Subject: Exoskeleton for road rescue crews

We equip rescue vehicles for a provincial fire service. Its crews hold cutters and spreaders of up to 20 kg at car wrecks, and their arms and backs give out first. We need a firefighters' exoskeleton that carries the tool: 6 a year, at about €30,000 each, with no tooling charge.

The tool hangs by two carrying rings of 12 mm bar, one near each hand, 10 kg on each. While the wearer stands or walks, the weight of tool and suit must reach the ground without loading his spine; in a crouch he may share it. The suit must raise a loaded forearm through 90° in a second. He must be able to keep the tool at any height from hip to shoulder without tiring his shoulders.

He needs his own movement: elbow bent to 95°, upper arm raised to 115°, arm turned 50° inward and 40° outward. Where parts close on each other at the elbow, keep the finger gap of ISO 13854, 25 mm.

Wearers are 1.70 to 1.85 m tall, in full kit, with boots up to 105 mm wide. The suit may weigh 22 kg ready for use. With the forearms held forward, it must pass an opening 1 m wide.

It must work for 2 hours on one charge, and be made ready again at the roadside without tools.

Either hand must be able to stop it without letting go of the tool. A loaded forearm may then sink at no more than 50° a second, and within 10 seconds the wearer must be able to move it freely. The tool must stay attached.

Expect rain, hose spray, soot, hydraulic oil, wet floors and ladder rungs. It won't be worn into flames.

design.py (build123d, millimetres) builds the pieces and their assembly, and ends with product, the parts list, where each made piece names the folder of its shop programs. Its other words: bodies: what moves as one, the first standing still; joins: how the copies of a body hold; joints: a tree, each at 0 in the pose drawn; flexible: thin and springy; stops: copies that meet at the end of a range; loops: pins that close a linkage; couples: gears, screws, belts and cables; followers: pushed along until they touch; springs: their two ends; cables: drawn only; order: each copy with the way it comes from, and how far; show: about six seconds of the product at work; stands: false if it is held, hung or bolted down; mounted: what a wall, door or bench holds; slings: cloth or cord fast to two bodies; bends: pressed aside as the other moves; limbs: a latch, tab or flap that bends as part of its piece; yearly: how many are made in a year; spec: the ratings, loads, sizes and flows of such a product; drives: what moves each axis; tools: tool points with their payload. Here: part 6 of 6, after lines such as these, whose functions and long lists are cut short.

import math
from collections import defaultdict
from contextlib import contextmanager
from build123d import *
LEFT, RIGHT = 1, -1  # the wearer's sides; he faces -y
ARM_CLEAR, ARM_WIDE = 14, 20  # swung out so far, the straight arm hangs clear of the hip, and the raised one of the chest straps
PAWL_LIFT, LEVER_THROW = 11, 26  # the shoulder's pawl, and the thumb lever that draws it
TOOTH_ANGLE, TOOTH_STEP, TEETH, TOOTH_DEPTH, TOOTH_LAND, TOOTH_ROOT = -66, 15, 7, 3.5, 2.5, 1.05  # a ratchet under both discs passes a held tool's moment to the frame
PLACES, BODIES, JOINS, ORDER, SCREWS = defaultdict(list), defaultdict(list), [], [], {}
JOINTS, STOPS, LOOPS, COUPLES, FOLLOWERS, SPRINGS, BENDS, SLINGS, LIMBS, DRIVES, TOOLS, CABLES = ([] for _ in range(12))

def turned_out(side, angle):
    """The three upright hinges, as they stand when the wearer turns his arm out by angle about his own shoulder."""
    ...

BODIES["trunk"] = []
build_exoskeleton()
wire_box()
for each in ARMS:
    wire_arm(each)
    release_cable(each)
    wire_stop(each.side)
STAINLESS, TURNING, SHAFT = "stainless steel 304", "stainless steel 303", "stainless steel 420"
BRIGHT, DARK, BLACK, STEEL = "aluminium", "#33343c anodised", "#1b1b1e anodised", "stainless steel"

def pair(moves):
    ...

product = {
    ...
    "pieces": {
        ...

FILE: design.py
        "Dowel 5x22": {"bought": "hardened dowel pin ISO 8734, 5 x 22", "material": SHAFT, "finish": STEEL},
        "Dowel 5x28": {"bought": "hardened dowel pin ISO 8734, 5 x 28", "material": SHAFT, "finish": STEEL},
        "Dowel 5x50": {"bought": "hardened dowel pin ISO 8734, 5 x 50", "material": SHAFT, "finish": STEEL},
        "Dowel 6x30": {"bought": "hardened dowel pin ISO 8734, 6 x 30", "material": SHAFT, "finish": STEEL},
        "Dowel 6x40": {"bought": "hardened dowel pin ISO 8734, 6 x 40", "material": SHAFT, "finish": STEEL},
        **{name: {"bought": f"{'ISO4762' if head == 'Cap' else 'ISO7380'} M{d}x{length}"} for name, (head, d, length) in SCREWS.items()},
    },
    "bodies": dict(BODIES),
    "joins": JOINS,
    "joints": JOINTS,
    "stops": STOPS,
    "loops": LOOPS,
    "couples": COUPLES,
    "followers": FOLLOWERS,
    "springs": SPRINGS,
    "bends": BENDS,
    "slings": SLINGS,
    "limbs": LIMBS,
    "drives": DRIVES,
    "tools": TOOLS,
    # Rails. Battery, 25.2 V, 25 A: by an XT60 plug in its bay and two 14 AWG leads to the power board's 15 A fuse.
    # Drive rail, 25.2 V, 2 x 7 A peak: from the board's 16 A relay, by XT30 plugs to the servo drives. It charges through a resistor, which a second relay then bridges.
    # Each of the two emergency stops on the belt has a lead of four cores, 4.5 mm, with an M12 plug on the box. Their first contacts and the power switch feed the relay's coil in series;
    # their second contacts feed both drives' safe torque off inputs in series, so either stop cuts both elbows even if the relay sticks.
    # Each thumb button is a latching stop too, within reach in every pose: its closed contact lies ahead of both chains, by two cores of the arm's sensor lead, and its open one tells the controller.
    # A lowered load charges the battery. Once the relay has dropped, the board's 1 ohm resistor lets the rated load down at under 40 degrees a second; after 8 s a transistor takes it off, and the elbows are free.
    # Logic rail, 5 V, 1 A: from the board's converter to the controller board, which talks to the drives by CAN.
    # Each arm has three leads, with M12 plugs on the box: motor (4.5 A rated, 6.1 A peak) and thermistor to the servo drive, 4.5 mm; rotor encoder to the servo drive, 3 mm;
    # output encoder, load cell amplifier and thumb button to the controller, 3 mm, by way of the sensor plug; a force signal under 0.3 V is a broken lead, and stops the arm.
    # There is no fan, and no holding brake: the arms must move without power, and the hook's gate keeps the tool.
    "cables": CABLES,
    "order": ORDER,
    "stands": False,  # it is worn
    "mounted": ["Back plate-1"],  # not bolted down, but strapped to the wearer's back
    "show": [
        {"move": {**pair({"release lever": LEVER_THROW, "shoulder abduction": ARM_WIDE}), **turned_out(LEFT, 10), **turned_out(RIGHT, 10)}, "seconds": 0.5},
        {"move": {**pair({"shoulder flexion": 38, "elbow": -45, "hook gate": 40, "hip flexion": 35, "knee": 60, "ankle": -22}), "belt tail": 60}, "seconds": 1.2},
        {"move": {**pair({"shoulder flexion": 22, "elbow": 35, "hook gate": 0, "hip flexion": 0, "knee": 0, "ankle": 0}), "belt tail": 0}, "seconds": 1.2},
        {"move": {**pair({"shoulder flexion": 3 * TOOTH_STEP, "elbow": -10}), **turned_out(LEFT, -10), **turned_out(RIGHT, -10)}, "seconds": 1},
        {"move": pair({"release lever": 0}), "seconds": 0.3},
        {"move": {**turned_out(LEFT, 20), **turned_out(RIGHT, -12), "left hip abduction": 16, "left foot roll": 12, "left foot turn": 20}, "seconds": 0.9},
        {"move": pair({"release lever": LEVER_THROW}), "seconds": 0.3},
        {"move": {**pair({"shoulder flexion": 0, "elbow": 0, "hip abduction": 0, "foot roll": 0, "foot turn": 0}), **turned_out(LEFT, 0), **turned_out(RIGHT, 0)}, "seconds": 1},
        {"move": pair({"release lever": 0, "shoulder abduction": 0}), "seconds": 0.4},
    ],
    "spec": {"grams": 16000, "volts": 25.2, "run_hours": 2, "loads": [{"on": tool["on"], "newtons": 10 * tool["payload_kg"], "way": [0, 0, -1], "at": tool["at"]} for tool in TOOLS]},
}
